Hello,

We rent welding cells to fabricators and need a floor-standing six-axis robot arm for arc welding and light handling. Cells are refitted often and get knocked about, so cables and joints must take hard use. We would buy 400 a year.

It must carry 25 kg and reach 1739 mm from the base's turning axis to the wrist centre. With starts and stops, the tool flange sees 610 N downward or 400 N sideways. The wrist must carry 52 N m in roll and bend, and 32 N m in twist. Repeatability: 0.1 mm. Least travel and speed, counted from upright lower arm and level forearm:

- base: 160° each way, 180°/s
- shoulder: 140° forward, 90° back, 180°/s
- elbow: 140° up, 75° down, 230°/s
- forearm roll: 180° each way, 360°/s
- wrist bend: 135° each way, 360°/s
- flange twist: 400° each way, 600°/s

Every joint must hold when power fails, and its position must survive three years in storage. We need IP54 overall and IP67 at the wrist.

Crews crane the arm into place. It may weigh 300 kg and travels upright in a frame 1650 mm long, 600 wide and 1650 high inside. Our risers have four M16 threads: 366 mm apart lengthwise, 188 across the front pair and 268 across the rear pair. Tools fit ISO 9409-1-63-4-M6. Our wire feeder sits above the elbow on four M8 screws, 80 by 64 mm apart, and needs 12 signal cores and a 6 mm air hose there. Our cabinets give 200 V, about 2 kW on average, through a size 24B power plug and a size 16B encoder plug.

We assume the usual robot builder's works, with welding, machining, sheet metal and assembly, and suppliers of forgings, plastics, gears, castings, extrusions, electronics and standard drives.

Regards,
Fleet engineering

## Design

**Design decisions**

**1. Full stretch sizes the shoulder and elbow.** The links are 750 mm, then 200 up and 815 forward, with the shoulder 150 ahead of the base axis. Reach is 150 + 750 + √(200² + 815²) = 1739 mm. The flange lies another 150 mm out, so its lever about the shoulder is also 1739 mm.
- Shoulder: the payload, centred at the flange, asks 25 × 9.81 × 1.739 = 426 N m. With the arm's own weight I estimate 1142 N m. A 14.3 N m motor through 125.21:1 at 80 % gives 1432 N m.
- Elbow: I estimate 416 N m against a 600 N m reducer.
- Starts and stops: 610 N at the flange raises the shoulder to about 1780 N m, before the links' own inertia, against a peak of 3400. The amplifier holds that peak down to protect the base bearing, rated for 3920 N m of tilt.

A balancer would relieve a drive that already copes with these torques, so I leave it out.

**2. The arm hangs beside its turret.** An arm between two cheeks would share the load over two bearings. Leaned back 90°, though, its lower edge would be at 430 − 66 = 364 mm, inside the cable hood, whose top is at 374 or more. Hung on the near side, it passes the hood, and the reducer's own main bearing carries it. Sideways, 400 N tilts that bearing by 400 × 1.739 = 696 N m; its rating is still to be checked.

Base, turret and lower arm are ductile iron. At the waist, 130 × 84 mm with 7 mm walls, the section modulus is about 82,000 mm³. Even the full shoulder peak gives only 3,400,000 / 82,000 = 41 MPa in bending, against a yield of 220 MPa or more. From the elbow outward the castings are A356, because each kilogram at the wrist centre costs 9.81 × 1.589 = 15.6 N m at the shoulder.

**3. The base turns further than a fixed stop allows.** A motor on the turning axis would block the cables. A hollow reducer leaves a 52 mm passage for all 15 lines. Its motor stands beside it and drives through 26 and 84 teeth: 84 / 26 × 36.75 = 118.7:1.

A fixed stop with 50 mm buffers would end travel at 180 − 17 − 25 = 138°. I make the stop a loose wedge that swings another 45° before it meets a block, so the buffers begin to bear at 183°.

**4. Cables twist on the joint axes.** A loop outside the arm is easy to replace but catches on fixtures. Here the harness crosses under a cast cover to the shoulder axis, climbs inside the lower arm and leaves on the elbow axis under a second cover. Clamps on both sides of shoulder and elbow make it twist instead of rub. The shoulder cover reaches 292 mm to the near side, which uses up much of the frame's width.

**5. The forearm rolls round its cables.** A motor in line would close the passage, so it sits below and drives a hollow 50:1 strain wave unit by belt: 40 / 25 × 50 = 80:1. The forearm has its own crossed roller bearing. Its static tilt capacity is 50.9 kN × 0.062 m = 3156 N m; the flange load asks 610 × 0.662 = 404 N m before link weight.

**6. The wrist head is long and the fork short.** Two motors crosswise in the fork would allow a shorter head. One 60 mm motor already fills the room in the fork's neck, so a second would lengthen it by at least 60 mm. I put the twist motor in the head, in line with its reducer. The price is 150 mm from wrist centre to flange. At 52 N m, a 25 kg load may have its centre 52 / 245 = 0.212 m from the bend axis, only 62 mm beyond the flange.

The twist motor's two leads wind on a drum at 39 mm radius, 7.8 times their diameter, and roll in a guide.

**7. Stored arms keep their position.** A 19 Ah cell feeds six absolute encoders at 0.62 mA: 19 / 0.00062 = 30,600 h, or 3.5 years. It changes from outside, under a screw cap.

**Making 400 a year**

- *Housings, links and domed covers:* sand cast, with 1.25° draft and 3 mm on machined faces. Weldments would need many closed seams round the cable ways. Die casting suits neither the iron nor the cored housings, and this volume would leave dies idle. Bores that must line up are finished in one set-up.
- *Plates and lids:* laser cut flat; only the forearm motor's bracket is bent.
- *Hubs, shafts and gears:* turned, then drilled or toothed. The stop dog and wedge are milled from steel bar. The base gears are hobbed in tempered 31CrMoV9 and nitrided, without a quench to distort them.
- *Lead guide and drum:* moulded in acetal with 0.75° draft, as their thin curved walls would be slow to mill.
- *Bought:* six servo motors with brakes and encoders, six reducers, bearings, belts, seals, buffers, connectors and torsion cables.

**Putting it together**

1. Build the base reducer, pipe and gear into the turret; add the stop dog.
2. Lay the stop ring and wedge in the base, lower the turret on, and drive the reducer screws from below.
3. Fit the base motor, then the shoulder reducer and motor; hang the lower arm.
4. Build the elbow on the bench with both drives and bolt it on.
5. Add forearm tube, fork, wrist head, bend drive and twist drive.
6. Pull in the harness, close its clamps, connect the panel and fit the foot tray.
7. Grease, set the zero marks, close the covers and run in under load.

For service, the forearm belt is behind a side lid, the wrist cables part at couplers, and the base buffers are behind a hatch.

**Check against the brief**

- Payload and flange forces: the drives cope, with the payload inside their ratings and the flange forces inside their peaks; the whole load path is to be tested. Reach 1739 mm: met.
- Wrist moments: met, with 70, 70 and 33 N m rated. Twist has only 1 N m to spare.
- Travel: met, given a high enough riser. Base ±180°; shoulder 155° forward, 105° back; elbow 160° up, 86° down; roll ±200°, bend ±150°, twist ±455°. At 115° forward the elbow axis is 113 mm above the base's foot and its housing reaches 107 mm below the axis, so the travel past 115° needs a high riser with clear space in front. At 140° the housing reaches 145 + 107 = 252 mm below the foot; the buyer has yet to confirm the riser's height. At full bend the bare flange clears the fork plate by about 1 mm, less than a casting may vary, so the 150° must be cut before release, and tools need a tighter software limit still.
- Speed: the gearing allows 210, 210, 265, 420, 420 and 720°/s. Twist then uses its motor's full 6000 rpm. Speed under full load is to be tested: lifting at full stretch, 180°/s asks the shoulder for 1142 × 3.14 = 3.6 kW, and so 3.6 / 0.8 = 4.5 kW from a 3 kW motor. That can only be a short overload: before release the motor's torque curve must show 1142 / 125.21 / 0.8 = 11.4 N m, with some over for speeding up, at 180 / 6 × 125.21 = 3756 rpm, or the shoulder needs a stronger motor, which adds mass and current. The same goes for the elbow, at 416 × 4.01 / 0.8 = 2.1 kW from 2 kW, roll and bend, at 52 × 6.28 / 0.7 = 0.47 kW each from 0.4 kW, and the twist, at 32 × 10.5 / 0.7 = 0.48 kW from 0.4 kW.
- Repeatability: to be tested. Base gear play alone is 0.08 / 84 / 36.75 × 1889 = 0.05 mm at the flange.
- Holding without power: brakes on all six motors. The shoulder brake needs 1142 / 125.21 = 9.1 N m; to be tested.
- Storage: three years draw 16.3 of the 19 Ah. The cell's data must show that the rest covers self-discharge and heat, and storage must begin with a new cell.
- IP54 and wrist IP67: to be tested, the wrist by immersion.
- Mass: met by my link estimate, 262 kg against 300 kg allowed. That is over the 250 kg specified, so the first arm gets weighed.
- Frame: met, about 1460 × 538 × 1472 mm with the eyebolts out.
- Craning: two M12 eyebolt threads on the shoulder. The arm is first set 10° forward at the shoulder and 86° down at the elbow, so that its weight hangs between them; the lift is to be tested.
- Riser, tool flange, feeder screws, air, signals and both plugs: met. The feeder's own weight is not in the torque figures; it must be asked of the buyer and added.
- 200 V: met. Average 2 kW: to be tested.
- 400 a year: the processes are chosen for it; output is to be proved in the works.
- Hard use: not shown. The life of cables, reducers and bearings must be worked out from the buyer's duty cycle, then tested.

Weak spots, all but the last still open:
- A base buffer absorbs an estimated 0.3 kJ, against 1.3 kJ at full speed, reach and load. Controller limits must prevent that impact, and likewise at shoulder and elbow. Should a limit fail, the arm could break through towards people, so before release the base buffers, dog, wedge and blocks must be resized to stop the full 1.3 kJ, and the shoulder and elbow pads and lugs to stop their own full-speed impacts. The model still has all these parts at their present, unresized dimensions. Larger base buffers may use up some of the 20° of travel beyond the brief, and larger pads some at shoulder and elbow, but the elbow must keep its 86° down for craning.
- Forearm cables twist 200 / 0.572 = 350° per metre, of 360 allowed. The roll limit must drop to the brief's 180°, which gives 315°.
- Roll, bend and twist have no end stops; the controller's limits alone protect the roll and bend cables. These limits must be safety-rated, or stops added to the model.
- The elbow duct and the two elbow covers may hold small shrinkage voids; first castings are to be sectioned, and the moulds' feeders changed if voids show.
- The forearm tube's cut edges need deburring by hand.

design.py (build123d, millimetres) builds the pieces and their assembly, and ends with product, the parts list, where each made piece names the folder of its shop programs. Its other words: bodies: what moves as one, the first standing still; joins: how the copies of a body hold; joints: a tree, each at 0 in the pose drawn; stops: copies that meet at the end of a range; couples: gears, screws, belts and cables; followers: pushed along until they touch; cables: drawn only; order: each copy with the way it comes from, and how far; show: about six seconds of the product at work; stands: false if it is held, hung or bolted down; mounted: what a wall, door or bench holds; pushed: stays until it is moved on; yearly: how many are made in a year; spec: the ratings, loads, sizes and flows of such a product; drives: what moves each axis; tools: tool points with their payload; unit: two parts of one bought reducer or screw. Part 1 of 5:

FILE: design.py
"""Six-axis welding and handling arm: 25 kg payload, 1739 mm reach."""
import math
from functools import cache
from typing import NamedTuple

from build123d import *


# ---------------------------------------------------------------- axes
SHOULDER_X, SHOULDER_Z = 150, 430
ARM_LENGTH = 750
ELBOW_RISE = 200
FOREARM_LENGTH = 815
WRIST_LENGTH = 150
SHOULDER = Vector(SHOULDER_X, 0, SHOULDER_Z)
ELBOW = SHOULDER + (0, 0, ARM_LENGTH)
ROLL = ELBOW + (0, 0, ELBOW_RISE)
WRIST = ROLL + (FOREARM_LENGTH, 0, 0)
X, Y, Z, NX, NY, NZ = (1, 0, 0), (0, 1, 0), (0, 0, 1), (-1, 0, 0), (0, -1, 0), (0, 0, -1)

STOCK = 3  # on every machined face of a casting
DRAFT, MOULD_DRAFT = math.tan(math.radians(1.25)), math.tan(math.radians(0.75))  # in sand, and on plastics
LEAD = 0.8  # lead-in chamfer of seats and spigots
FIT, WIDE_FIT = 0.03, 0.08  # play on a spigot's diameter, and on the large ones
DIAMOND_PLAY, DIAMOND_LAND, DIAMOND_FLANK = 0.04, 0.2, 30  # a dowel that only clocks is a diamond pin: the play of its head, its lands' share of the diameter, the angle of its flats
DIAMOND_GRIP = 0.02  # its shank is r6 in an H7 hole, so that the flats keep their bearing
ZERO_KEY = 6  # the key by which the axes are set to zero
FIXTURE_D, RELIEF_D, RELIEF_DEEP = 8, 14, 5  # holes by which castings are screwed down on the mill, and the room for those screws' heads under a faced pad

# ---------------------------------------------------------------- screws
PITCH = {3: 0.5, 4: 0.7, 5: 0.8, 6: 1, 8: 1.25, 10: 1.5, 12: 1.75}
TAP_DRILL = {3: 2.5, 4: 3.3, 5: 4.2, 6: 5, 8: 6.8, 10: 8.5, 12: 10.2}
CLEARANCE = {3: 3.4, 4: 4.5, 5: 5.5, 6: 6.6, 8: 9, 10: 11, 12: 13.5, 16: 18}
SPOTFACE = {3: 6.5, 4: 8, 5: 10, 6: 11, 8: 15, 10: 18, 12: 20, 16: 30}
CAP_HEAD = {3: 5.5, 4: 7, 5: 8.5, 6: 10, 8: 13, 10: 16, 12: 18}
BUTTON_HEAD = {3: 5.7, 4: 7.6, 5: 9.5, 6: 10.5}
HEX_KEY = {3: 2.5, 4: 3, 5: 4, 6: 5, 8: 6, 10: 8, 12: 10}


def spot(axis, u, v, w):
    """A point at w along the axis; u, v are y, z across "x", x, z across "y", and x, y across "z"."""
    return Vector(*{"x": (w, u, v), "y": (u, w, v), "z": (u, v, w)}[axis])


def polar(r, degrees, centre=(0, 0)):
    return centre[0] + r * math.cos(math.radians(degrees)), centre[1] + r * math.sin(math.radians(degrees))


def ring(d, count, first=0, centre=(0, 0)):
    return tuple(polar(d / 2, first + 360 * k / count, centre) for k in range(count))


def grid(us, vs):
    return tuple((u, v) for u in us for v in vs)


class Screws(NamedTuple):
    """Like screws along one axis: the heads bear at seat, and the tapped holes begin at joint."""
    axis: str
    places: tuple
    size: int
    length: float
    seat: float
    joint: float
    kind: str = "ISO4762"

    way = property(lambda s: 1 if s.joint > s.seat else -1)
    pitch = property(lambda s: 1 if s.kind == "plug" else PITCH[s.size])
    core = property(lambda s: s.size - 1 if s.kind == "plug" else TAP_DRILL[s.size])
    threaded = property(lambda s: s.seat + s.way * (s.length + 2 * s.pitch))
    drilled = property(lambda s: s.threaded + s.way * 2 * s.pitch)

    def shifted(self, by):
        """The same screws in a frame in which their origin lies at by."""
        u, v, w = (Vector(by).dot(spot(self.axis, *e)) for e in ((1, 0, 0), (0, 1, 0), (0, 0, 1)))
        return self._replace(places=tuple((a + u, b + v) for a, b in self.places), seat=self.seat + w, joint=self.joint + w)


class Dowel(NamedTuple):
    """A pin across a joint at w; half of it, or the length sunk, stands in the piece that lies toward way."""
    axis: str
    place: tuple
    d: int
    length: int
    w: float
    way: int
    sunk: int = 0

    deep = property(lambda p: p.sunk or p.length / 2)
    end = property(lambda p: p.w + p.way * (p.deep + 0.5))
    mate = property(lambda p: p._replace(way=-p.way))

    def about(self, centre):
        """The same pin, where its origin lies at that place."""
        return self._replace(place=(self.place[0] + centre[0], self.place[1] + centre[1]))


class Notch(NamedTuple):
    """Half of a zero mark: a slot along the bearing from the radius rim in to floor, sunk in a face from mouth to bottom. A key enters both halves only at zero."""
    axis: str
    bearing: float
    rim: float
    floor: float
    mouth: float
    bottom: float
    centre: tuple = (0, 0)

    ends = property(lambda n: [polar(r, n.bearing, n.centre) for r in (n.rim + ZERO_KEY, n.floor + ZERO_KEY / 2)])


class Stop(NamedTuple):
    """The face of a cast lug that carries a pad: its middle (x, z), the bearing toward which it looks, the pad's y, the y of the lug's root, and the pad's diameter."""
    place: tuple
    bearing: float
    y: float
    root: float
    d: int

    plane = property(lambda s: Plane(spot("y", *polar((s.y - s.root) * DRAFT, s.bearing, s.place), s.y), z_dir=spot("y", *polar(1, s.bearing), -DRAFT)))
    edge = property(lambda s: drafted(s.y - s.d / 2 - 2, s.root, 3, 0, s.root))

    def corners(self, back=0):
        """Two corner circles of the lug, that far behind its face."""
        return [(*polar(side * (self.d / 2 - 2), self.bearing + 90, polar(-back - 6, self.bearing, self.place)), 6) for side in (-1, 1)]


class Servo(NamedTuple):
    """Catalogue sizes of an AC servo motor; ends: where stator, brake and encoder end behind the face."""
    square: int
    flange: int
    ends: tuple
    pilot: int
    pilot_high: int
    circle: int
    screw: int
    shaft: int
    shaft_long: int
    collar: int
    key: int
    end_screw: int
    plug: int


LARGE = Servo(130, 12, (122, 162, 205), 110, 6, 145, 8, 22, 44, 8, 6, 8, 20)
MEDIUM = Servo(100, 10, (139, 184, 214), 95, 5, 115, 6, 19, 40, 8, 6, 6, 16)
SMALL = Servo(60, 7, (72, 104, 126), 50, 3, 70, 5, 14, 30, 10, 5, 5, 11)
CORD, SQUEEZED, SEAL_GRIP = 2, 1.55, 0.2  # an O-ring's cord, what a face seal leaves of it, and a lip seal's oversize
PORT_PLUG = Screws("z", ((0, 0),), 10, 8, 0, -0.5, "plug")  # shuts a drilled grease duct
EYEBOLT_THREAD, EYEBOLT_LONG = 12, 20.5  # the shank of an eyebolt DIN 580, which is taken out for work

# ---------------------------------------------------------------- harness: each cable's diameter and its place across the bundle
BUNDLE = {"J1 power": (10, polar(17, 135)), "J1 encoder": (5, polar(17.5, 185)), "J2 power": (10, polar(16.5, 45)), "J2 encoder": (5, polar(17.5, 90)), "arm earth": (3, polar(9.7, 135)),
          "J3 power": (8, (0, -10.5)), "J3 encoder": (5, (-10.5, 0)), "J4 power": (6, (0, 10.5)), "J4 encoder": (5, (10.5, 0)), "tool signal": (6, polar(11.5, 225)), "tool air": (6, polar(11.5, -45)),
          "J5 power": (6, (-3.3, 3.3)), "J5 encoder": (5, (3.3, 3.3)), "J6 power": (6, (-3.3, -3.3)), "J6 encoder": (5, (3.3, -3.3))}
PAST_SHOULDER, PAST_ELBOW, PAST_ROLL = (list(BUNDLE.values())[first:] for first in (4, 5, 11))
J6_LEADS = {"power": (5, (0, 3)), "encoder": (5, (0, -3))}
CABLE_GRIP = 0.4  # by so much each cable's hole in a grommet or a clamp's insert is under size
GROMMET_LONG, GROMMET_COLLAR, GROMMET_SUNK = 10, (4, 3), 2.5  # the collar's width and thickness, and its seat where the next piece squeezes it
CLAMP_SIZE, CLAMP_HIGH, CLAMP_SEAT, CLAMP_BORE, CLAMP_SPAN = (56, 16, 39), 20, 29, 33, 44
COUPLER, FLAT_COUPLER, COUPLER_HOLES = (50, 24, 18), (50, 24, 14), ((-15, -9), (15, 9))

# ---------------------------------------------------------------- base; heights from the floor
ANCHORS = Screws("z", ((-183, -134), (183, -94), (183, 94), (-183, 134)), 16, 50, 24, 0)
FOOT_EAR, FOOT_HIGH, FOOT_FRONT = 24, 26, 207
LOCATORS = [Dowel("z", (-154, y), 12, 24, 0, 1) for y in (-136, 136)]
MARK_FRONT, MARK_HALF = 191, 22  # the bosses of base and turret that line up when J1 is at zero
GAUGE_SLOT = (-39, 166, 6, 171.5, 40)  # for the zeroing gauge: bearing, height, width, radius of its floor, cutter
BASE_PARTING, BASE_TOP, DRUM_R = 18, 190, (190, 172)
WELL_FLOOR, WELL_UNDER, WELL_R, WELL_FACED = 136, 124, 164, 138  # the well's wall is milled down to that height
WELL_PLUGS = Screws("z", ring(272, 4, 45), 10, 8, WELL_FLOOR, WELL_FLOOR - 0.5, "plug")  # they shut the holes that hold it on the mill
TRAY_R, TRAY_TOP, TRAY_T, TRAY_GAP = 172, 59, 1.5, 3  # the slack loop of J1 lies on a tray, which shuts the foot
TRAY_SCREWS = Screws("z", ring(326, 3), 6, 12, TRAY_TOP - TRAY_T, TRAY_TOP)
TRAY_LUG_D, TRAY_LUG_HIGH, TRAY_SEAT = 18, 12, 27
BOX_TOP, BOX_HALF, BOX_SLOPE = 176, 109, 23
BOX_BACK = Plane((-288, 0, 97), (0, -1, 0), (-math.cos(math.radians(BOX_SLOPE)), 0, math.sin(math.radians(BOX_SLOPE))))  # the sloping back
GASKET, GASKET_SQUEEZED = 2, 1.6
PANEL = BOX_BACK.offset(GASKET_SQUEEZED)
PANEL_SIZE, PANEL_WINDOW = (196, 148, 5), (164, 116)
PANEL_SCREWS = Screws("z", (*grid((-90, 90), (-40, 40)), (-17.5, -66), (-17.5, 66)), 5, 12, GASKET_SQUEEZED + PANEL_SIZE[2], 0, "ISO7380")
SOCKETS = {"power": ((-55, 0), 130), "encoder": ((20, -15), 103)}  # place and hole spacing of a size 24B and a size 16B housing, so that neither takes the other's plug
SOCKET_WIDE, SOCKET_CUT, SOCKET_ACROSS, SOCKET_FLANGE, SOCKET_DEEP = 43, 35, 32, 4, 22
SOCKET_GASKET, SOCKET_SEAT = 1.5, PANEL_SIZE[2] + 1.2
LEVER_WIDE, LEVER_PIVOT, LEVER_LONG = 57, (30, 14), 39  # over the studs of the locking levers; their place from the screws and above the flange; a lever's length
SOCKET_SCREWS = Screws("z", tuple(p for (x, y), span in SOCKETS.values() for p in grid((x - SOCKET_ACROSS / 2, x + SOCKET_ACROSS / 2), (y - span / 2, y + span / 2))), 4, 10, SOCKET_SEAT + SOCKET_FLANGE, PANEL_SIZE[2])
EARTH_BAR, EARTH_BAR_AT, EARTH_BAR_WAYS = (52, 16, 8), (-7, 47), grid((-14, -7, 0, 7, 14), (-4, 4))
EARTH_BAR_SCREWS = Screws("z", ((EARTH_BAR_AT[0] - 21, EARTH_BAR_AT[1]), (EARTH_BAR_AT[0] + 21, EARTH_BAR_AT[1])), 4, 12, -EARTH_BAR[2], 0)
BASE_OUTLETS = Screws("y", ((-232, 138), (-200, 138)), 14, 16, BOX_HALF - 2, BOX_HALF - 2.5, "plug")  # signal and air for the tool, in the far wall of the box
BOARD_AT, BOARD_SIZE, BOARD_HOLES, SPACER = (61, 14), (38, 76, 1.6), grid((-14.5, 14.5), (-33, 33)), 12
SPACER_D = 4.2
BOARD_INLET, BOARD_OUTLET = 22, -20  # where the plugs of battery and encoders stand on the board
BOARD_POSTS = tuple((BOARD_AT[0] + u, BOARD_AT[1] + v) for u, v in BOARD_HOLES)
BOARD_SCREWS = Screws("z", BOARD_POSTS, 3, 6, PANEL_SIZE[2] - SPACER - BOARD_SIZE[2], PANEL_SIZE[2] - SPACER)
# the encoders draw 0.62 mA while the cabinet is off, so a 19 Ah cell lasts three years; it is changed from outside, under a screw cap in the far wall of the box
BATTERY_AT, BATTERY_FACE, BATTERY_PAD, BATTERY_HOLE, CELL = (-235, 75), BOX_HALF + 1, 70, 42, (34, 61.5)  # the hole is cored; the cell is of size D, IEC R20
HOLDER_D, HOLDER_ENDS, HOLDER_FLANGE, HOLDER_CAP = 39, (-38, 28), (62, 4), (43, 10, 3)  # its ends from the seat; the cap's diameter, thread length and crown
HOLDER_GASKET, HOLDER_SEAT, CAP_CONTACT = 1, BATTERY_FACE + 0.8, (30, 2)
BATTERY_SCREWS = Screws("y", ring(54, 4, 45, BATTERY_AT), 3, 12, HOLDER_SEAT + HOLDER_FLANGE[1], BATTERY_FACE)
BULKHEAD, BULKHEAD_WALL, TUNNEL, TUNNEL_WALL = -122, 12, (-70, 70, 40, 120), 8  # shuts the connector box off from the foot and the cable pipe
ENTRY_Z, ENTRY_HOLE, ENTRY_SIZE = 76, 50, (60, 90, 14)
ENTRY_SCREWS = Screws("x", grid((-37, 37), (ENTRY_Z - 22, ENTRY_Z + 22)), 5, 20, BULKHEAD - ENTRY_SIZE[2], BULKHEAD)
EARTH_SCREW = Screws("z", ((0, 0),), 5, 6, -1, 0)  # under each earth lug the metal is left bare
PANEL_EARTH, BASE_EARTH = (75, -46, 0), Plane((BULKHEAD, 58, 88), (0, 0, 1), (1, 0, 0))

# ---------------------------------------------------------------- J1, inside
J1_FACE, J1_SEAT, J1_PILOT, J1_SPIGOT = 140, 193, 176, 199
J1_OUT_SCREWS = Screws("z", ring(142, 9, 30), 12, 40, 118, J1_FACE)
J1_DOWEL = Dowel("z", polar(71, 10), 10, 20, J1_FACE, -1)
J1_PORT, J1_PORT_Z, J1_PORT_D, J1_PORT_RING = (0, 76), 126, 8, 16  # grease comes in through the base, under the reducer, and leaves above the gears
J1_INLET, J1_PORT_END = Screws("y", ((J1_PORT[0], J1_PORT_Z),), 10, 8, 179, 178.5, "plug"), J1_PORT[1] - J1_PORT_D / 2
# A dog of the turret, with a buffer on each flank, takes a loose wedge with it until that meets a block in the base: so the stop lets J1 pass 180 degrees each way.
# The wedge then bears on the block and on the well's wall; its ring only carries it round. A buffer takes about 0.3 kJ in 23 mm
STOP_R, STOP_OVER = 144, 3  # the buffers' circle, and the degrees past the range at which they begin to bear
BUFFER, BUFFER_Z, BUFFER_BEARING = (32, 36, 50), 157, 17  # width, height and length; height of its middle; degrees from the dog to its middle
BUFFER_SCREWS = Screws("z", grid((0,), (-9, 9)), 4, 12, 3, 0)
DOG_SPAN, DOG_CORNER, DOG_Z, DOG_BOSS = (128, 161), 6, (139, 228), (64, 250)  # the boss's diameter and top
DOG_SCREW = Screws("z", ((-STOP_R, 0),), 10, 35, DOG_BOSS[1] - STOCK, DOG_Z[1])
STOP_RING_R, STOP_RING_Z, STOP_RING_PLAY, STOP_TONGUE = (96, 107), (139, 149), 0.4, (158, 30)  # the tongue's reach and width
WEDGE_BEARING, WEDGE_BACK, WEDGE_TOP, WEDGE_STEP = 25, 109, 176, (127, 159)  # half its angle; its inner face; its top; radius and height of the step that passes under the reducer's screws
WEDGE_SCREWS = Screws("z", grid((136, 150), (0,)), 6, 30, WEDGE_TOP - 6.5, STOP_RING_Z[1])
STOP_SWING, STOP_BLOCK = BUFFER_BEARING + WEDGE_BEARING + STOP_OVER, (109, 123)  # degrees each way; a block's inner and outer face
HATCH_Y, HATCH_WINDOW, HATCH_SIZE = 168, 64, (100, 50, 2)  # the buffers are seen and changed through the far wall of the well, which drains under the hatch
HATCH_Z, HATCH_SILL = BASE_TOP - HATCH_SIZE[1] / 2, WELL_FLOOR + 0.2
HATCH_SCREWS = Screws("y", grid((-41, 41), (HATCH_Z - 5,)), 5, 10, HATCH_Y + HATCH_SIZE[2], HATCH_Y, "ISO7380")
J1_ZERO = Notch("z", -12, DRUM_R[1] + 1, 167, BASE_TOP, BASE_TOP - 10), Notch("z", -12, 177, 171, J1_SEAT, J1_SEAT + 10)
MODULE, GEAR_TEETH, PINION_TEETH, BACKLASH = 2, 84, 26, 0.04
J1_MOTOR_BEARING, J1_MOTOR_FACE = 85, 278
J1_MOTOR = polar(MODULE * (GEAR_TEETH + PINION_TEETH) / 2, J1_MOTOR_BEARING)
J1_CASE_SCREWS = Screws("z", ring(233, 14, J1_MOTOR_BEARING + 180 / 14), 10, 35, 172, J1_SEAT)
J1_MOTOR_SCREWS = Screws("z", ring(LARGE.circle, 4, 45, J1_MOTOR), LARGE.screw, 25, J1_MOTOR_FACE + LARGE.flange, J1_MOTOR_FACE)
GEAR_Z, PINION_Z = (226, 242), (225, 244)
GEAR_SCREWS = Screws("z", ring(92, 6), 5, 25, GEAR_Z[1], GEAR_Z[0])
BEARING = (70, 90, 10)  # 6814
BEARING_SEAT, JOURNAL, BEARING_FLOAT = BEARING[1] + 0.02, BEARING[0] + 0.01, 0.5  # H7 and k5; the reducer locates the shaft, so the outer ring floats
J1_BEARING_Z, PIPE_SEAL, PIPE_SEAL_Z = 250, (60, 75, 8), 262
PIPE_SCREWS = Screws("z", ring(82, 4, 45), 4, 16, 134, J1_FACE)
PIPE_SPIGOT, PIPE_RING_Z = 71, 145
PIPE = [(26, 134), (47, 134), (47, J1_FACE), ((PIPE_SPIGOT - WIDE_FIT) / 2, J1_FACE), ((PIPE_SPIGOT - WIDE_FIT) / 2, 150), (PIPE_SEAL[0] / 2, 150), (PIPE_SEAL[0] / 2, 274), (26, 274)]
PIPE_BOSS_TOP, PIPE_HOLE = 286, 64
GEAR_BLANK = [(31, 229), (39, 229), (39, GEAR_Z[0]), (86, GEAR_Z[0]), (86, GEAR_Z[1]), (38, GEAR_Z[1]),
              (38, J1_BEARING_Z), (JOURNAL / 2, J1_BEARING_Z), (JOURNAL / 2, 260), (31, 260)]
PINION_BLANK = [(11, 233), (15, 233), (15, PINION_Z[0]), (28, PINION_Z[0]), (28, PINION_Z[1]), (20, PINION_Z[1]), (20, J1_MOTOR_FACE - LARGE.collar), (11, J1_MOTOR_FACE - LARGE.collar)]

# ---------------------------------------------------------------- turret; heights from the floor
RING_R, RING_TOP = 177, 223
TURRET_NEAR, TURRET_FAR, DISC_R = -72, 12, 138
DISC = [(SHOULDER_X, SHOULDER_Z, DISC_R), (66, 240, 14), (146, 226, 14), (185, 268, 16)]
HOOD, HOOD_FAR = [(-206, 230, 20), (-94, 230, 20), (-94, 364, 20), (-245, 364, 20)], 110
HOOD_HOLE, HOOD_HOLE_D = (-146, 12), 104
HOOD_DISH, HOOD_DISH_CONE = (-162, 12), ((38, 374), (82, 386))  # the top is dished round the hole: radius and height
HOOD_ARCH, HOOD_ARCH_DEEP = [(-186, 324, 7), (-50, 324, 7), (-118, 257, 100)], 3  # an arched hollow in the near wall, which the lower arm sweeps past
MOTOR_BOSS, BOSS_FAR = (-62, 82, 205), 180
NECK_END = -233
J2_STOPS = Stop((-145, 258), 105, -108, -66, 50), Stop((116, 248), 35, -108, -66, 50)  # both pads, and the lug at the back
J2_LUG_DEEP, J2_WEDGE_TAIL = 30, [(52, 258, 6), (52, 222, 6)]  # the front one is a wedge that runs back into the cone
HOOD_DRAIN, HOOD_DRAIN_D, HOOD_FLOOR = (-195, 0), 12, (210, 218)  # at the lowest place in the hood, outside the well
# Two eyebolts on top of the shoulder lift the robot: with J2 at 10 and J3 at -86 degrees its weight hangs between and below them
LIFT_Z, LIFT_PAD = 571, (72, 168, -42, 4)
LIFT_HOLES = Screws("z", grid((90, 150), (-22,)), EYEBOLT_THREAD, EYEBOLT_LONG + 1, LIFT_Z + 1, LIFT_Z)
# these holes hold it on the mill; those over the well are plugged afterwards
CONE_PLUGS, CONE_WALL = Screws("z", tuple(polar(150, a) for a in (20, 42, 122, 229)), 10, 8, 234, 233.5, "plug"), (242, 218)
TURRET_TIES = ((-40, 335), (100, 284), *(polar(128, a, (SHOULDER_X, SHOULDER_Z)) for a in (70, 130)))
J1_PLUG_WALL = 155
J1_OUTLET = Screws("y", ((J1_MOTOR[0], 262),), 10, 8, BOSS_FAR, BOSS_FAR - 0.5, "plug")

# ---------------------------------------------------------------- J2, from the shoulder
J2_FACE, J2_SEAT, J2_FLOOR, J2_MOTOR_FACE = -120, -40, -14, 8
J2_PILOT, J2_SPIGOT, J2_FLANGE, J2_BORE, J2_CASE_RING = 179, 202, 238, 242, J2_SEAT + 6
J2_CASE_SCREWS = Screws("y", ring(220, 16, 11.25), 10, 40, J2_SEAT - 24, J2_SEAT)
J2_OUT_SCREWS = Screws("y", ring(110, 10, 0), 12, 35, -135, J2_FACE)
J2_DOWEL = Dowel("y", (0, 55), 10, 20, J2_FACE, -1)
J2_MOTOR_SCREWS = Screws("y", ring(LARGE.circle, 4, 45), LARGE.screw, 25, J2_MOTOR_FACE + LARGE.flange, J2_MOTOR_FACE)
# the grease of J2 goes in beside the motor and that of J3 under the barrel, through the reducer, and out by a duct to the back of the lower arm's hub; all four plugs are outside
J2_INLET = Screws("y", (polar(82, -70),), 10, 8, J2_MOTOR_FACE, J2_MOTOR_FACE - 0.5, "plug")
J2_HUB_PLUG = Screws("y", ((20, 0),), 10, 8, -138, -137.5, "plug")  # it shuts for good a hole that holds the arm on the mill
J2_RING, J3_RING, GREASE_DISH = 64, 48, 7  # outside of the O-rings that seal the bores of the carriers against the lower arm, and the depth of the dish inside them
J2_ZERO = Notch("y", 160, DISC_R, 115, TURRET_NEAR - STOCK, TURRET_NEAR + 4, (SHOULDER_X, SHOULDER_Z)), Notch("y", 160, 122, 108, -78, -84)
PAD_SCREW = Screws("z", ((0, 0),), 6, 12, 3, 0, "ISO7380")  # the arm meets a pad, half as long as wide, just past each end of J2 and J3
NECK = [(-215, -147, 10), (-211, -169, 11), (-153, -169, 11), (-143, -135, 10)]
NECK_BORE = (-203, -161, -173, -139)
NECK_SCREWS = Screws("y", tuple(c[:2] for c in NECK), 6, 20, NECK_END - 6, NECK_END)
NECK_DOWELS = [Dowel("y", place, 6, 12, NECK_END, 1) for place in ((-213, -158), (-148, -152))]  # they centre the shoulder plate on J2
SHOULDER_RIM, SHOULDER_HOLE = NECK_SCREWS.seat, 80
TRACK, TRACK_SUNK = (SHOULDER_HOLE + 4, 136, 1), 0.5  # the bare stainless ring on which the face seal runs: bore, diameter, thickness
TRACK_SEAT = TRACK[1] + 0.4
SHOULDER_LEVELS = ((SHOULDER_RIM + STOCK, 0, 0), (-252, 0.7, 2), (-267, 1.5, 7), (-278, 3.5, 13), (-286, 8, 19), (-290.5, 14, 23), (-292, 20, 25))  # y, inset, how far the tail draws in
SHOULDER_SCREWS = Screws("y", ((-13, 76), (58, -6), (-50, -102), (-95, -5), (-200, -68)), 5, 35, SHOULDER_RIM - 30, SHOULDER_RIM)
COVER_SINK, COVER_BOSS = 14, 23
NECK_MIDDLE, NECK_GROMMET_Y = (sum(NECK_BORE[:2]) / 2, sum(NECK_BORE[2:]) / 2), -221
HARNESS_BEARING = math.degrees(math.atan2(-NECK_MIDDLE[1], -NECK_MIDDLE[0]))
SHOULDER_CLAMP = polar(-135, HARNESS_BEARING)
SHOULDER_CLAMP_SCREWS = Screws("y", ring(CLAMP_SPAN, 2, HARNESS_BEARING + 90, SHOULDER_CLAMP), 5, 35, SHOULDER_RIM - CLAMP_SEAT, SHOULDER_RIM)

# ---------------------------------------------------------------- lower arm, from the shoulder
# height, half width of the outer face, half width, outer face, inner face, depth of the bevel
ARM_ROWS = [(0, 82, 116, -230, -108, 62), (70, 77, 107, -214, -102, 52), (115, 66, 90, -188, -88, 38), (170, 56, 75, -168, -78, 27), (235, 47, 68, -162, -78, 24), (300, 44, 65, -162, -78, 24),
            (390, 46, 66, -169, -81, 24), (490, 47, 67, -178, -92, 24), (600, 49, 67, -189, -100, 24), (670, 57, 75, -193, -102, 26), (ARM_LENGTH, 66, 85, -193, -102, 28)]
ARM_PARTING, ARM_WALL = -128, 7
HUB_R, HUB_EDGE, HUB_MOUTH = (122, 90), (-78, -44), (132, 110)
MOUTH_SEAL, MOUTH_RIM, MOUTH_SUNK, MOUTH_GAP, MOUTH_WALL = (140, 118), (-230, -194.5), 4, 2.5, 6  # face seals against shoulder plate and elbow duct
LIP_ROOT, LIP_TIP, LIP_BENT = 12, 6, 2  # how far inside the seat a seal's long lip begins and runs, and how far it is bent back as fitted
GREASE_OUTLETS = [Plane(spot("y", *polar(r, bearing, (0, z)), y), Y, spot("y", *polar(1, bearing), 0)) for r, bearing, z, y in ((HUB_R[0], 162, 0, -129), (HUB_R[1] - 1, 180, ARM_LENGTH, -77))]
OUTLET_DEEP, OUTLET_RIB = (106, 82), (22, 56)  # the ducts' lengths; diameter and length of the rib round the lower one
OVALS, OVAL_SIZE, OVAL_PLATE, OVAL_HOLE = ((166, -177), (568, -192)), (68, 34), 2, 16  # height, face
OVAL_WALL, TIE_DEEP = 24, 110  # behind each plate a hole holds the arm on the mill; it is plugged afterwards
TIE_PLUGS = [Screws("y", ((0, z),), 10, 8, y, y - 0.5, "plug") for (z, _), y in zip(OVALS, (-78.5, -99))]
# the harness clamp is closed on the bundle outside a window in the inner face, and goes in on the plate that shuts it
ARM_CLAMP, ARM_CLAMP_FOOT = (-84, 340), 10  # the y of the plate's seat, and its height; by so much this clamp is taller than the others
ARM_WINDOW, ARM_PLATE, ARM_FRAME = (62, 80), (94, 112, 3), -94  # the last is the y to which the wall is thickened round the window
ARM_PLATE_SCREWS = Screws("y", grid((-39, 39), [ARM_CLAMP[1] + v for v in (-44, 0, 44)]), 5, 12, ARM_CLAMP[0] + ARM_PLATE[2], ARM_CLAMP[0], "ISO7380")
ARM_CLAMP_SCREWS = Screws("y", ring(CLAMP_SPAN, 2, 0, (0, ARM_CLAMP[1])), 5, 12, ARM_PLATE_SCREWS.seat, ARM_CLAMP[0], "ISO7380")
OVAL_SCREWS = [Screws("y", grid((-23, 23), (z,)), 5, 10, y - OVAL_PLATE, y, "ISO7380") for z, y in OVALS]
LABEL_PAD, LABEL_AT, LABEL_LEAN = (74, 86), (0, -166, 330), 4.5
LUGS, LUG_WEB = (28, 42, 618, 680), 14  # they meet the pads of J3
ARM_EARTH, ARM_EARTH_FACE = Plane((18, -137, -22), (1, 0, 0), (0, 1, 0)), ((12, -22), 30)

# ---------------------------------------------------------------- J3 and elbow housing, from the elbow
J3_FACE, J3_SEAT, J3_FLOOR, J3_MOTOR_FACE, ELBOW_NEAR = -68, -16, 4, 22, -40
J3_PILOT, J3_SPIGOT, J3_FLANGE, J3_BORE, J3_CASE_RING = 130, 150, 183, 186, J3_SEAT + 6
J3_CASE_SCREWS = Screws("y", ring(168, 16, 11.25), 8, 35, J3_SEAT - 18, J3_SEAT)
J3_OUT_SCREWS = Screws("y", ring(86, 8, 22.5), 10, 30, J3_FACE - 15, J3_FACE)
J3_DOWEL = Dowel("y", (0, 43), 8, 16, J3_FACE, -1)
J3_MOTOR_SCREWS = Screws("y", ring(MEDIUM.circle, 4, 45), MEDIUM.screw, 20, J3_MOTOR_FACE + MEDIUM.flange, J3_MOTOR_FACE)
J3_HUB_PLUG = Screws("y", ((12, 0),), 10, 8, J3_FACE - 18, J3_FACE - 17.5, "plug")
J3_ZERO = Notch("y", 180, 90, 76, HUB_EDGE[1], HUB_EDGE[1] - 6, (0, ARM_LENGTH)), Notch("y", 180, 103, 87, ELBOW_NEAR - STOCK, ELBOW_NEAR + 6)
J3_STOPS = [Stop(polar(61, arm + side, polar(106, arm)), arm - side, -66, -36, 40) for arm, side in ((-2, 90), (108, -90))]
STOP_BAND = [*J3_STOPS[0].corners(), (70, 96, 42), *J3_STOPS[1].corners(), (0, 0, -102)]  # the curved rib round the hub, whose ends carry the pads
BAND_STEP, BAND_STEP_Y = [(*polar(153, 25), 5), (*polar(30, 33), 128), (*polar(153, 41), 5), (*polar(125, 36), 5)], -50  # a lower rib outside it
BARREL_BOSS = (95, 116, -2, 26)  # on the front of the barrel, out to the hub's edge
BARREL_R, BARREL_DROP, ELBOW_FAR, ELBOW_PAD, ELBOW_FRONT = 103, 4, 86, -90, 314
J3_INLET, J3_PORT, J3_PORT_D = Plane((0, (J3_FLOOR + J3_MOTOR_FACE) / 2, -BARREL_R - BARREL_DROP), X, NZ), (0, -62), 8  # grease goes in under the barrel, and on through the floor of the reducer's seat
J3_INLET_DEEP = J3_PORT[1] + J3_PORT_D / 2 - J3_INLET.origin.Z + 1
WEB = [(0, -BARREL_DROP, BARREL_R), (156, 7, -44), (234, 90, 20), (238, 240, 18), (70, 185, 62)]
ELBOW_BODY = [(19, 184, 40), (135, 124, 40), (240, 108, 40), (240, 241, 40), (150, 76, 206)]
BULGE = [(200, 95, 36), (272, 116, 36), (276, 170, 36), (200, 170, 36)]
SIDE_PAD = [(115, 168, 72), (179, 186, 80)]
TOP_PADS, TOP_PAD_SIZE, TOP_PAD_Z = (128, 208), (20, 90), 292
TOP_HOLES = Screws("z", grid(TOP_PADS, (-32, 32)), 8, 11, TOP_PAD_Z + 1, TOP_PAD_Z)
MOTOR_COVER, MOTOR_COVER_END = [(0, -BARREL_DROP, BARREL_R - 1), (96, 20, 18)], 246
MOTOR_COVER_SCREWS = Screws("y", tuple(polar(BARREL_R - 11, a, (0, -BARREL_DROP)) for a in (-42, 62, 140, 222)), 5, 20, ELBOW_FAR + 10, ELBOW_FAR)
LID, LID_WINDOW = (56, 254, 78, 248), (70, 240, 92, 234)  # a hand's way to the J4 belt and the plugs
LID_SCREWS = Screws("y", (*grid((100, 220), (85, 241)), (63, 163), (247, 163)), 4, 10, ELBOW_FAR + 3, ELBOW_FAR)
ELBOW_OUTLETS = Screws("y", ((38, 197), (38, 165)), 14, 16, ELBOW_FAR, ELBOW_FAR - 0.5, "plug")  # signal and air for the tool
ELBOW_TIES, ELBOW_PAD_INSIDE = ((82, 195), (168, 124), (220, 150), (215, 215)), -76  # the duct's foot shuts these holes
DUCT_LINE = [(0, 0, 75), (7, 50, 73), (34, 103, 69), (78, 146, 65), (129, 173, 61), (179, 187, 57)]  # x, z, half width
DUCT_LEVELS = ((-94, -1, 1), (-125, 0, 0.985), (-155, 1, 0.95), (-185, 2, 0.9), (-210, 4, 0.82), (-229, 9, 0.72), (-242, 17, 0.62), (-251, 29, 0.52), (-255, 44, 0.44))  # y, inset, share of the line
DUCT_UNDER, DUCT_FLOOR, DUCT_RIM = -197, -205, -213
DUCT_HOLE, DUCT_HOLE_D = (122, 172), 48
DUCT_TRACK = MOUTH_SEAL[1] + 6  # faced for the seal of the lower arm
DUCT_SCREWS = Screws("y", ring(74, 4, 30, DUCT_HOLE), 6, 20, ELBOW_PAD - 8, ELBOW_PAD)
# the cover parts from the duct on one plane, which is faced in one cut
ELBOW_COVER_SCREWS = Screws("y", ((-15, -61), (66, 37), (115, 108), (57, 195), (-19, 128), (-61, 29)), 5, 20, DUCT_RIM - 11, DUCT_RIM)
DUCT_BEARING = 70
DUCT_CLAMP = polar(78, DUCT_BEARING)
DUCT_CLAMP_SCREWS = Screws("y", ring(CLAMP_SPAN, 2, DUCT_BEARING + 90, DUCT_CLAMP), 5, 35, DUCT_FLOOR - CLAMP_SEAT, DUCT_FLOOR)
COVER_WALL = 5

# ---------------------------------------------------------------- J4, along the forearm from the elbow
J4_WALL, J4_SEAT, J4_FACE, J4_PILOT, J4_SPIGOT, J4_FLANGE, J4_BORE = 260, 278, 312, 72, 110, 132, 134
J4_CASE_SCREWS = Screws("x", ring(122, 8, 22.5), 5, 18, 285, J4_SEAT)
J4_OUT_SCREWS = Screws("x", ring(58, 8, 22.5), 6, 20, 323, J4_FACE)
J4_DOWEL = Dowel("x", (0, 29), 6, 12, J4_FACE, 1)  # pressed into the hub, as no anvil reaches into the sealed reducer
# The forearm hangs on a crossed roller bearing of its own, and the reducer only turns it. C0 = 50.9 kN on a race of 124 bears a tilt of 3150 N m: 3.4 times that at the peak of J3
J4_BEARING, J4_RACE = (80, 165, 22), 124  # RU 124, with its two rings of ten M5 screws
J4_BEARING_X, J4_BEARING_SEAT, J4_JOURNAL = ELBOW_FRONT - J4_BEARING[2], J4_BEARING[1] + WIDE_FIT, J4_BEARING[0] - FIT  # both rings slide in, and are held by their screws
J4_OUTER_SCREWS = Screws("x", ring(148, 10), 5, 30, ELBOW_FRONT - 5.4, J4_BEARING_X)
J4_INNER_SCREWS = Screws("x", ring(97, 10), 5, 20, 324, ELBOW_FRONT)
BELT_PITCH, BELT_WIDE, BELT_BACK, PITCH_LINE = 5, 9, 1.7, 0.57  # HTD 5M
SMALL_TEETH, LARGE_TEETH, GROOVE_D, GROOVE_DEEP = 25, 40, 3.4, 2.15
PULLEY_R = {n: round(n * BELT_PITCH / math.pi / 2 - PITCH_LINE, 2) for n in (SMALL_TEETH, LARGE_TEETH)}
PULLEY_TEETH_AT, PULLEY_LONG, PULLEY_FLANGE = 9.5, 20.5, (45, 1.5)
PULLEY = [(7, 0), (12, 0), (12, 8), (22.5, 8), (22.5, PULLEY_TEETH_AT), (PULLEY_R[SMALL_TEETH], PULLEY_TEETH_AT), (PULLEY_R[SMALL_TEETH], PULLEY_LONG), (7, PULLEY_LONG)]
J4_CENTRES, J4_MOTOR_Y, J4_MOTOR_FACE = 77.8, 26, 200  # a 320 belt
J4_MOTOR = (J4_MOTOR_Y, -round(math.sqrt(J4_CENTRES ** 2 - J4_MOTOR_Y ** 2), 1))
J4_MOTOR_SCREWS = Screws("x", ring(SMALL.circle, 4, 45, J4_MOTOR), SMALL.screw, 12, J4_MOTOR_FACE - SMALL.flange, J4_MOTOR_FACE)
J4_PULLEY = [(22.5, 219), (PULLEY_R[LARGE_TEETH], 219), (PULLEY_R[LARGE_TEETH], 232), (22.5, 232)]
J4_PULLEY_SCREWS = Screws("x", ring(52, 4), 3, 18, 219, 232)
BRACKET_T, BRACKET_SEAT, BRACKET_HALF, BRACKET_LEG = 5, 66, 32, (100, 152, -10)
BRACKET_TOP, BRACKET_SLACK = 195, (10, 3)  # how far the motor slides up to take the belt, and down to tension it
SHELF, SHELF_UNDER = (*BRACKET_LEG[:2], 172, LID_WINDOW[3]), 52  # it hangs in the window, and carries the bracket and the coupler of the wrist's cables
# the milled edges of the bracket slide between two cheeks of the shelf, which keep the motor parallel to J4 within 0.1 degree
GUIDE, GUIDE_UNDER, GUIDE_PLAY = (BRACKET_LEG[0] - 8, BRACKET_LEG[1] + 8, 160, 200), 59, 0.05
BRACKET_LAND, BRACKET_RELIEF = 156, (0.5, 14, 146)  # where the milled edges begin; how far the edges lie back below that; width and floor of the notch for the front cheek
BRACKET_SCREWS = Screws("y", grid((110, 142), (182,)), 6, 16, BRACKET_SEAT + BRACKET_T + 1.6, BRACKET_SEAT)
BRACKET_SLOTS = [[(x, z + shift, CLEARANCE[BRACKET_SCREWS.size] / 2) for shift in (-BRACKET_SLACK[0], BRACKET_SLACK[1])] for x, z in BRACKET_SCREWS.places]
ELBOW_COUPLER = Plane((126, BRACKET_SEAT, 218), (1, 0, 0), (0, 1, 0))
COUPLER_SCREWS = Screws("z", COUPLER_HOLES, 3, 20, COUPLER[2] - 4, 0)
HUB = [(17, J4_FACE), (J4_PILOT / 2, J4_FACE), (J4_PILOT / 2, 308), (J4_JOURNAL / 2, 308), (J4_JOURNAL / 2, ELBOW_FRONT), (57, ELBOW_FRONT), (57, 316),
       (80 - WIDE_FIT / 2, 316), (80 - WIDE_FIT / 2, 330), (17, 330)]
SLEEVE = [(14.5, 204), (16.8, 204), (16.8, J4_FACE - 1), (17.04, J4_FACE + 1), (17.04, 330), (20, 330), (20, 334), (14.5, 334)]

# ---------------------------------------------------------------- forearm tube, from the elbow
TUBE_R, TUBE_START, TUBE_SEAT, TUBE_END = 60, 315, 330, 546
TUBE_FLANGE_R = 87
J4_ZERO = Notch("x", 36, TUBE_FLANGE_R, 84.5, ELBOW_FRONT, ELBOW_FRONT - 6, (0, ELBOW_RISE)), Notch("x", 36, TUBE_FLANGE_R, 83, TUBE_START, TUBE_START + 6)
TUBE_SCREWS = Screws("x", ring(146, 10, 90), 8, 25, 342, TUBE_SEAT)
TUBE_SINK, TUBE_SEAM = 20, (327, 329, 0.5)  # the pockets of those screws; ends and depth of the seam round the flange
FORK_SPIGOT, FORK_SPIGOT_LONG, FORK_SEAM, FORK_HOLE = 108, 4, 0.3, 64  # the spigot bears on its end
TUBE_DOWEL = Dowel("x", polar(73, 108), 6, 16, TUBE_SEAT, 1)
FORK_DOWEL = Dowel("x", (0, 44), 6, 16, TUBE_END - FORK_SPIGOT_LONG, -1)

# ---------------------------------------------------------------- fork and J5, from the wrist centre
FORK_BACK, FORK_FRONT = TUBE_END - FOREARM_LENGTH, -152.5
CHEEK = [(0, 0, 70), (-199, 36, 34), (-199, -36, 34)]
CHEEK_IN, CHEEK_FLOOR, CHEEK_RIM, COVER_OUT = 58, 66, 86, 106
FORK_NECK = ((FORK_BACK - 6, 61, 62, 58), (-261, 62, 63, 56), (-247, 70, 67, 47), (-233, 78, 68, 38), (-219, 80, 67, 36))  # x, half width, half height, corner
FORK_SCREWS = Screws("x", ring(88, 6), 8, 35, FORK_BACK + 16, FORK_BACK)

TUBE_END_SCREWS = FORK_SCREWS.shifted((FOREARM_LENGTH, 0, 0))._replace(joint=TUBE_END - FORK_SPIGOT_LONG)
COVER_SCREWS = Screws("y", (*grid((-166, -83, 0), (-61.5, 61.5)), (61.5, 0), (-225, 0)), 4, 16, CHEEK_RIM + 7, CHEEK_RIM)
WRIST_BOSS = 17  # inside the cover, round each counterbore
COVER_TAIL = (-165, 55, 83, 90)  # the crown ends in a cone: its centre, its radius at the crown and at its foot, and the foot's level
DRAIN_SCREW = Screws("y", ((-247, -42),), 6, 10, -58, -57.9, "ISO7380")
FORK_PLATE, FORK_OPENING = (114, 130, 1.5), (-52, 52, -49, 49)
FORK_PLATE_SCREWS = Screws("x", grid((-35, 35), (-58, 58)), 4, 10, FORK_FRONT + FORK_PLATE[2], FORK_FRONT, "ISO7380")
J5_FACE, J5_PILOT, J5_SPIGOT = 44, 66, 86
J5_CASE_SCREWS = Screws("y", ring(96, 8, 22.5), 5, 18, CHEEK_FLOOR + 10, CHEEK_FLOOR)
J5_OUT_SCREWS = Screws("y", ring(40, 8, 22.5), 6, 16, 37, J5_FACE)
J5_DOWEL = Dowel("y", (0, 27), 5, 10, J5_FACE, -1)  # pressed into the head, as no anvil reaches into the sealed reducer
J5_MOTOR = (-187.5, 0)  # a 500 belt
J5_PLATE, J5_PLATE_T = (-218, -157, -47, 47), 5
J5_MOTOR_SCREWS = Screws("y", ring(SMALL.circle, 4, 45, J5_MOTOR), SMALL.screw, 12, CHEEK_FLOOR - SMALL.flange, CHEEK_FLOOR)
J5_PLATE_SCREWS = Screws("y", grid((J5_MOTOR[0] - 20, J5_MOTOR[0] + 20), (-39.5, 39.5)), 4, 14, CHEEK_FLOOR + J5_PLATE_T + 0.8, CHEEK_FLOOR)
HEAD_HALF, HEAD_R, HEAD_FRONT, HEAD_BORE, TRUNNION_SPIGOT, J5_BEARING_Y = 56, 57, 92, 90, 52, -69
HEAD_ROOM = (-45, 34, -34, 34)
WRIST_SEAL, WRIST_SEAL_ROOM = (88, 6, 9), 106  # V-ring VA-90 round the J5 bearing: its seat, section and fitted width; the diameter of its groove in the head and its track on the cheek
WRIST_SEAL_FLOOR, WRIST_TRACK_CUT = WRIST_SEAL[2] - CHEEK_IN, WRIST_SEAL_ROOM + 2 * STOCK
TRUNNION_HOLE, TRUNNION_STEP = 34, -63
TRUNNION = [(22, -75), (38, -75), (38, J5_BEARING_Y), (JOURNAL / 2, J5_BEARING_Y), (JOURNAL / 2, -HEAD_HALF),
            (TRUNNION_SPIGOT / 2 - FIT / 2, -HEAD_HALF), (TRUNNION_SPIGOT / 2 - FIT / 2, -51), (TRUNNION_HOLE / 2, -51), (TRUNNION_HOLE / 2, TRUNNION_STEP), (22, TRUNNION_STEP)]
CHEEK_COUPLER = Plane((-115, -CHEEK_FLOOR - STOCK, 6), (1, 0, 0), (0, -1, 0))
FLAT_COUPLER_SCREWS = Screws("z", COUPLER_HOLES, 3, 16, FLAT_COUPLER[2] - 4, 0)
# The leads of the J6 motor wind on a drum on the trunnion. What it pays out, 102 mm each way, goes into a loop of the same radius, 7.8 diameters, that rolls along a smooth guide
LOOP_R, LOOP_Y, LOOP_X, LOOP_WRAP, LAID_R = 39, -92, -119, 165, 15  # the loop's radius, plane and middle at zero; degrees on the drum at zero; the bends that don't move
LOOP_TRAVEL, LEAD_D = round(math.radians(150) * LOOP_R / 2), J6_LEADS["power"][0]
LOOP_WIDE, LOOP_PLAY, LOOP_JAW = 12, 1, (8, 3)  # the guide's channel; length and thickness of the jaws that hold the loop's fixed end
LOOP_WALL, LOOP_ROOT, LOOP_TAB = 2, 2.3, (5, 10)  # floors, the roots of walls, and the tabs that keep the leads in the channel
LOOP_TABS = (*grid((-165, -120, -75, -35), (-90,)), *grid((-165, -120), (90,)), *grid((0,), (-50, 10)))  # each one's x on the middle line, and its bearing from there
LOOP_FLOOR, LOOP_TOP = LOOP_Y + LOOP_WIDE / 2, LOOP_Y - LOOP_WIDE / 2
LOOP_SCREWS = Screws("y", grid((-146, -84), (-28, 28)), 3, 8, -CHEEK_FLOOR - STOCK - LOOP_WALL, -CHEEK_FLOOR - STOCK)
DRUM_SCREWS, DRUM_BORE, DRUM_MIDDLE = Screws("y", ring(60, 2), 3, 8, TRUNNION[0][1] - LOOP_WALL, TRUNNION[0][1]), 24, 40  # the last is the diameter that its ribs leave free
DRUM_ENTRY, DRUM_GAP = LOOP_WRAP - 90, 23  # the bearing at which the leads leave the rim for the middle, and the degrees for which it is open there
DRUM_SPOKE = DRUM_ENTRY + math.degrees(math.asin(LAID_R / (LOOP_R - LAID_R)))
J5_ZERO = Dowel("y", polar(63.5, 9), 5, 40, HEAD_HALF, -1, 5)  # a pin put through the far cheek enters the head only at zero
TRUNNION_SCREWS = Screws("y", ring(61, 6, 30), 4, 25, -71, -HEAD_HALF)

# ---------------------------------------------------------------- J6, along the head from the wrist centre
J6_MOTOR_FACE, J6_BACK, J6_FACE, J6_PILOT, J6_SPIGOT, NOSE_R = 64, 82, 122, 50, 72, 41
NOSE = [(J6_SPIGOT / 2, HEAD_FRONT), (HEAD_HALF, HEAD_FRONT), (HEAD_HALF, 102), (HEAD_HALF - 3, 105), (NOSE_R, 105), (NOSE_R, 131), (J6_SPIGOT / 2, 131)]
NOSE_SCREWS = Screws("x", ring(100, 8, 22.5), 4, 16, 99, HEAD_FRONT)
J6_CASE_SCREWS = Screws("x", tuple(polar(40.5, a + b) for a in (0, 90, 180, 270) for b in (-20, 20)), 4, 35, J6_MOTOR_FACE, HEAD_FRONT)
J6_MOTOR_SCREWS = Screws("x", ring(SMALL.circle, 4, 45), SMALL.screw, 16, J6_MOTOR_FACE - SMALL.flange, J6_MOTOR_FACE)
J6_ADAPTER = [(SMALL.pilot / 2, J6_MOTOR_FACE), (44.5, J6_MOTOR_FACE), (44.5, J6_BACK), (30 - FIT / 2, J6_BACK), (30 - FIT / 2, J6_BACK + 3), (SMALL.pilot / 2, J6_BACK + 3)]
NOSE_SEAL, NOSE_SEAL_X = (56, 72, 7), 123.5
J6_RINGS, J6_CASE_RING, FACE_GROOVE = (58, 68), 100, 2.5  # outside of the O-rings on both faces of the motor flange, the place of the one in the nose, and the width of a groove in a face
FLANGE_D, FLANGE_RECESS, FLANGE_FLOOR, FLANGE_HOLE = 79.98, 40, WRIST_LENGTH - 6, 12  # the 80 h8 rim and the 40 H7 recess of ISO 9409-1-63-4-M6
FLANGE = [(FLANGE_HOLE / 2, J6_FACE), (J6_PILOT / 2, J6_FACE), (J6_PILOT / 2, 119), (NOSE_SEAL[0] / 2, 119), (NOSE_SEAL[0] / 2, 132), (FLANGE_D / 2, 132), (FLANGE_D / 2, WRIST_LENGTH),
          (FLANGE_RECESS / 2, WRIST_LENGTH), (FLANGE_RECESS / 2, FLANGE_FLOOR), (FLANGE_HOLE / 2, FLANGE_FLOOR)]
FLANGE_SCREWS = Screws("x", ring(28, 6), 5, 25, FLANGE_FLOOR - 5.5, J6_FACE)
J6_PLUG = Screws("x", ((0, 0),), 10, 8, J6_FACE, J6_FACE - 0.5, "plug")  # for grease, reached through the flange
J6_ZERO = Notch("x", 22.5, NOSE_R, 38, 131, 126), Notch("x", 22.5, FLANGE_D / 2, 36, 132, 137)
J6_DOWEL = Dowel("x", (0, 18), 5, 10, J6_FACE, 1)
TOOL_CIRCLE = ring(63, 8, 90)  # bolt circle, M6 threads and dowel hole of ISO 9409-1-63-4-M6, with three threads more
TOOL_HOLES = Screws("x", TOOL_CIRCLE[1:], 6, 10, WRIST_LENGTH + 1, WRIST_LENGTH)
TOOL_DOWEL = Dowel("x", TOOL_CIRCLE[0], 6, 16, WRIST_LENGTH, -1)

# ---------------------------------------------------------------- screws in the ends of shafts
PINION_SCREW = Screws("z", (J1_MOTOR,), LARGE.end_screw, 20, 230, 233)
J2_GEAR_SCREW = Screws("y", ((0, 0),), LARGE.end_screw, 35, J2_MOTOR_FACE - 63, J2_MOTOR_FACE - LARGE.shaft_long)
J3_GEAR_SCREW = Screws("y", ((0, 0),), MEDIUM.end_screw, 30, J3_MOTOR_FACE - 56, J3_MOTOR_FACE - MEDIUM.shaft_long)
J6_CAM_SCREW = Screws("x", ((0, 0),), SMALL.end_screw, 16, 100, J6_MOTOR_FACE + SMALL.shaft_long)
PULLEY_SCREW = Screws("z", ((0, 0),), SMALL.end_screw, 12, PULLEY_LONG + PULLEY_FLANGE[1], PULLEY_LONG, "ISO7380")
J5_SHAFT_THREAD = Screws("y", ((0, 0),), SMALL.end_screw, 12, CHEEK_FLOOR + SMALL.shaft_long + 1, CHEEK_FLOOR + SMALL.shaft_long)


# ================================================================ drawing aids
def path(corners, closed=False):
    """Lines through (point, radius) corners, each rounded by its radius."""
    edges, ends = [], []
    for k, (p, r) in enumerate(corners):
        if not r:
            ends.append((p, None, p))
            continue
        a, b = (corners[k - 1][0] - p).normalized(), (corners[(k + 1) % len(corners)][0] - p).normalized()
        half = math.radians(a.get_angle(b)) / 2
        ends.append((p + a * (r / math.tan(half)), p + (a + b).normalized() * (r / math.sin(half) - r), p + b * (r / math.tan(half))))
    for k, (start, middle, end) in enumerate(ends):
        if middle is not None:
            edges.append(Edge.make_three_point_arc(start, middle, end))
        if (closed or k + 1 < len(ends)) and (ends[(k + 1) % len(ends)][0] - end).length > 1e-6:
            edges.append(Edge.make_line(end, ends[(k + 1) % len(ends)][0]))
    return edges


def tangents(circles):
    """A taut line led anticlockwise round (u, v, r) circles, a negative r being a hollow: the angles at which it meets and leaves each."""
    leave = [math.degrees(math.atan2(b[1] - a[1], b[0] - a[0]) - math.acos((a[2] - b[2]) / math.dist(a[:2], b[:2]))) for a, b in zip(circles, [*circles[1:], circles[0]])]
    return [(leave[k - 1], leave[k - 1] + ((leave[k] - leave[k - 1]) % 360 if c[2] > 0 else -((leave[k - 1] - leave[k]) % 360))) for k, c in enumerate(circles)]


def inset(circles, by):
    return [(u, v, r - by) for u, v, r in circles]


def rounded(u0, u1, v0, v1, r):
    """The four corner circles of a rounded rectangle."""
    return [(u0 + r, v0 + r, r), (u1 - r, v0 + r, r), (u1 - r, v1 - r, r), (u0 + r, v1 - r, r)]


def centred(size, r, centre=(0, 0)):
    return rounded(centre[0] - size[0] / 2, centre[0] + size[0] / 2, centre[1] - size[1] / 2, centre[1] + size[1] / 2, r)


def outline(axis, circles, w=0):
    arcs = [[spot(axis, *polar(r, t, (u, v)), w) for t in (a, (a + b) / 2, b)] for (u, v, r), (a, b) in zip(circles, tangents(circles))]
    return Wire([e for arc, after in zip(arcs, [*arcs[1:], arcs[0]]) for e in (Edge.make_three_point_arc(*arc), Edge.make_line(arc[2], after[0]))])


def slab(axis, circles, w0, w1):
    return Solid.extrude(Face(outline(axis, circles, w0)), spot(axis, 0, 0, w1 - w0))


def moulded(axis, circles, edge):
    """A body with that outline, whose edge has the profile [(inset, w, corner radius), ...]."""
    parts = path([(Vector(e[0], e[1]), e[2] if len(e) > 2 else 0) for e in edge])
    parts = [[e @ t for t in ((0, 1) if e.geom_type == GeomType.LINE else (0, 0.5, 1))] for e in parts if abs((e @ 0).Y - (e @ 1).Y) > 1e-6]
    faces = [Face(outline(axis, inset(circles, p.X), p.Y)) for p in (parts[0][0], parts[-1][-1])]
    for (u, v, r), after, (a, b) in zip(circles, [*circles[1:], circles[0]], tangents(circles)):
        pivot = Axis(spot(axis, u, v, 0), spot(axis, 1, 0, 0).cross(spot(axis, 0, 1, 0)) * math.copysign(1, b - a))
        run = spot(axis, *polar(after[2], b, after[:2]), 0) - spot(axis, *polar(r, b, (u, v)), 0)
        for part in parts:
            first, last = ((Edge.make_line if len(part) == 2 else Edge.make_three_point_arc)(*(spot(axis, *polar(r - p.X, t, (u, v)), p.Y) for p in part)) for t in (a, b))
            faces += [Face.revolve(first, abs(b - a), pivot), Face.extrude(last, run)]
    return Solid(Shell(faces))


def drafted(w0, w1, r0=0, r1=0, parting=0, slope=DRAFT):
    """The edge of a cast body from w0 to w1: widest at the parting, with edge radii r0 and r1."""
    a, b = abs(w0 - parting) * slope, abs(w1 - parting) * slope
    middle = [(0, parting)] if (w0 - parting) * (w1 - parting) < 0 else []
    return [*([(a + r0 + 1, w0), (a, w0, r0)] if r0 else [(a, w0)]), *middle, *([(b, w1, r1), (b + r1 + 1, w1)] if r1 else [(b, w1)])]


def turned(axis, profile, centre=(0, 0), seam=90):
    """A solid of revolution from [(radius, w, corner radius), ...]."""
    face = Face(Wire(path([(spot(axis, *polar(p[0], seam, centre), p[1]), p[2] if len(p) > 2 else 0) for p in profile], closed=True)))
    return Solid.revolve(face, 360, Axis(spot(axis, *centre, 0), spot(axis, 0, 0, 1)))


def drum(axis, centre, r, edge):
    """A round body whose edge has that profile."""
    return turned(axis, [(0, edge[0][1]), *((r - e[0], *e[1:]) for e in edge), (0, edge[-1][1])], centre)


def rod(axis, d, w0, w1, centre=(0, 0)):
    return drum(axis, centre, d / 2, [(0, w0), (0, w1)])


def block(x0, x1, y0, y1, z0, z1):
    return Solid.make_box(x1 - x0, y1 - y0, z1 - z0, Plane((x0, y0, z0)))


def united(*solids):
    whole = solids[0]
    for s in solids[1:]:
        whole = whole.fuse(s)
    return whole


def blended(body, *others, r):
    """Joins each of the others to the body, with a fillet where they meet."""
    for other in others:
        whole = body.fuse(other)
        body = whole.fillet(r, new_edges(body, other, combined=whole))
    return body


def eased(rows, at):
    """The row at that place, on curves that pass through the given rows and never overshoot them."""
    k = max(i for i, r in enumerate(rows[:-1]) if r[0] <= at or i == 0)

    def slope(i, j):
        if i in (0, len(rows) - 1):
            return 0
        p, q = ((rows[n + 1][j] - rows[n][j]) / (rows[n + 1][0] - rows[n][0]) for n in (i - 1, i))
        return 2 * p * q / (p + q) if p * q > 0 else 0
    h = rows[k + 1][0] - rows[k][0]
    t = (at - rows[k][0]) / h
    return [(1 + 2 * t) * (1 - t) ** 2 * rows[k][j] + t * (1 - t) ** 2 * h * slope(k, j) + t * t * (3 - 2 * t) * rows[k + 1][j] + t * t * (t - 1) * h * slope(k + 1, j) for j in range(1, len(rows[0]))]


def wedge(x0, x1, half):
    """Gives draft to end faces that lie across x, on a pattern drawn along y: x0 to x1 at half from the parting."""
    more = half * DRAFT
    return moulded("y", rounded(x0 - more, x1 + more, -900, 900, 20), drafted(-400, 400))


def broken(profile, size=0.5):
    """A turned profile of (radius, w) with its square outside edges chamfered."""
    area = sum(a[0] * b[1] - a[1] * b[0] for a, b in zip(profile, [*profile[1:], profile[0]]))
    out = []
    for k, p in enumerate(profile):
        a, b = (Vector(*q) - Vector(*p) for q in (profile[k - 1], profile[(k + 1) % len(profile)]))
        if p[0] > 0 and abs(a.dot(b)) < 1e-6 and b.cross(a).Z * area > 0 and min(a.length, b.length) > 2.5 * size:
            out += [tuple(Vector(*p) + v.normalized() * size)[:2] for v in (a, b)]
        else:
            out.append(p)
    return out


class Casting(NamedTuple):
    """A piece as it leaves the sand: its outer shape, and the rooms that cores leave in it."""
    outer: Solid
    rooms: tuple

    def poured(self):
        piece = self.outer
        for room in self.rooms:
            piece = piece.cut(room)
        return piece


# ---------------------------------------------------------------- features, cut from the part that is being built
def remove(*solids):
    add(list(solids), mode=Mode.SUBTRACT)


def faced(axis, d, w, out, centre=(0, 0)):
    """Takes the stock off a round face at w, which looks toward out (1 or -1)."""
    remove(rod(axis, d, w, w + out * 5 * STOCK, centre))
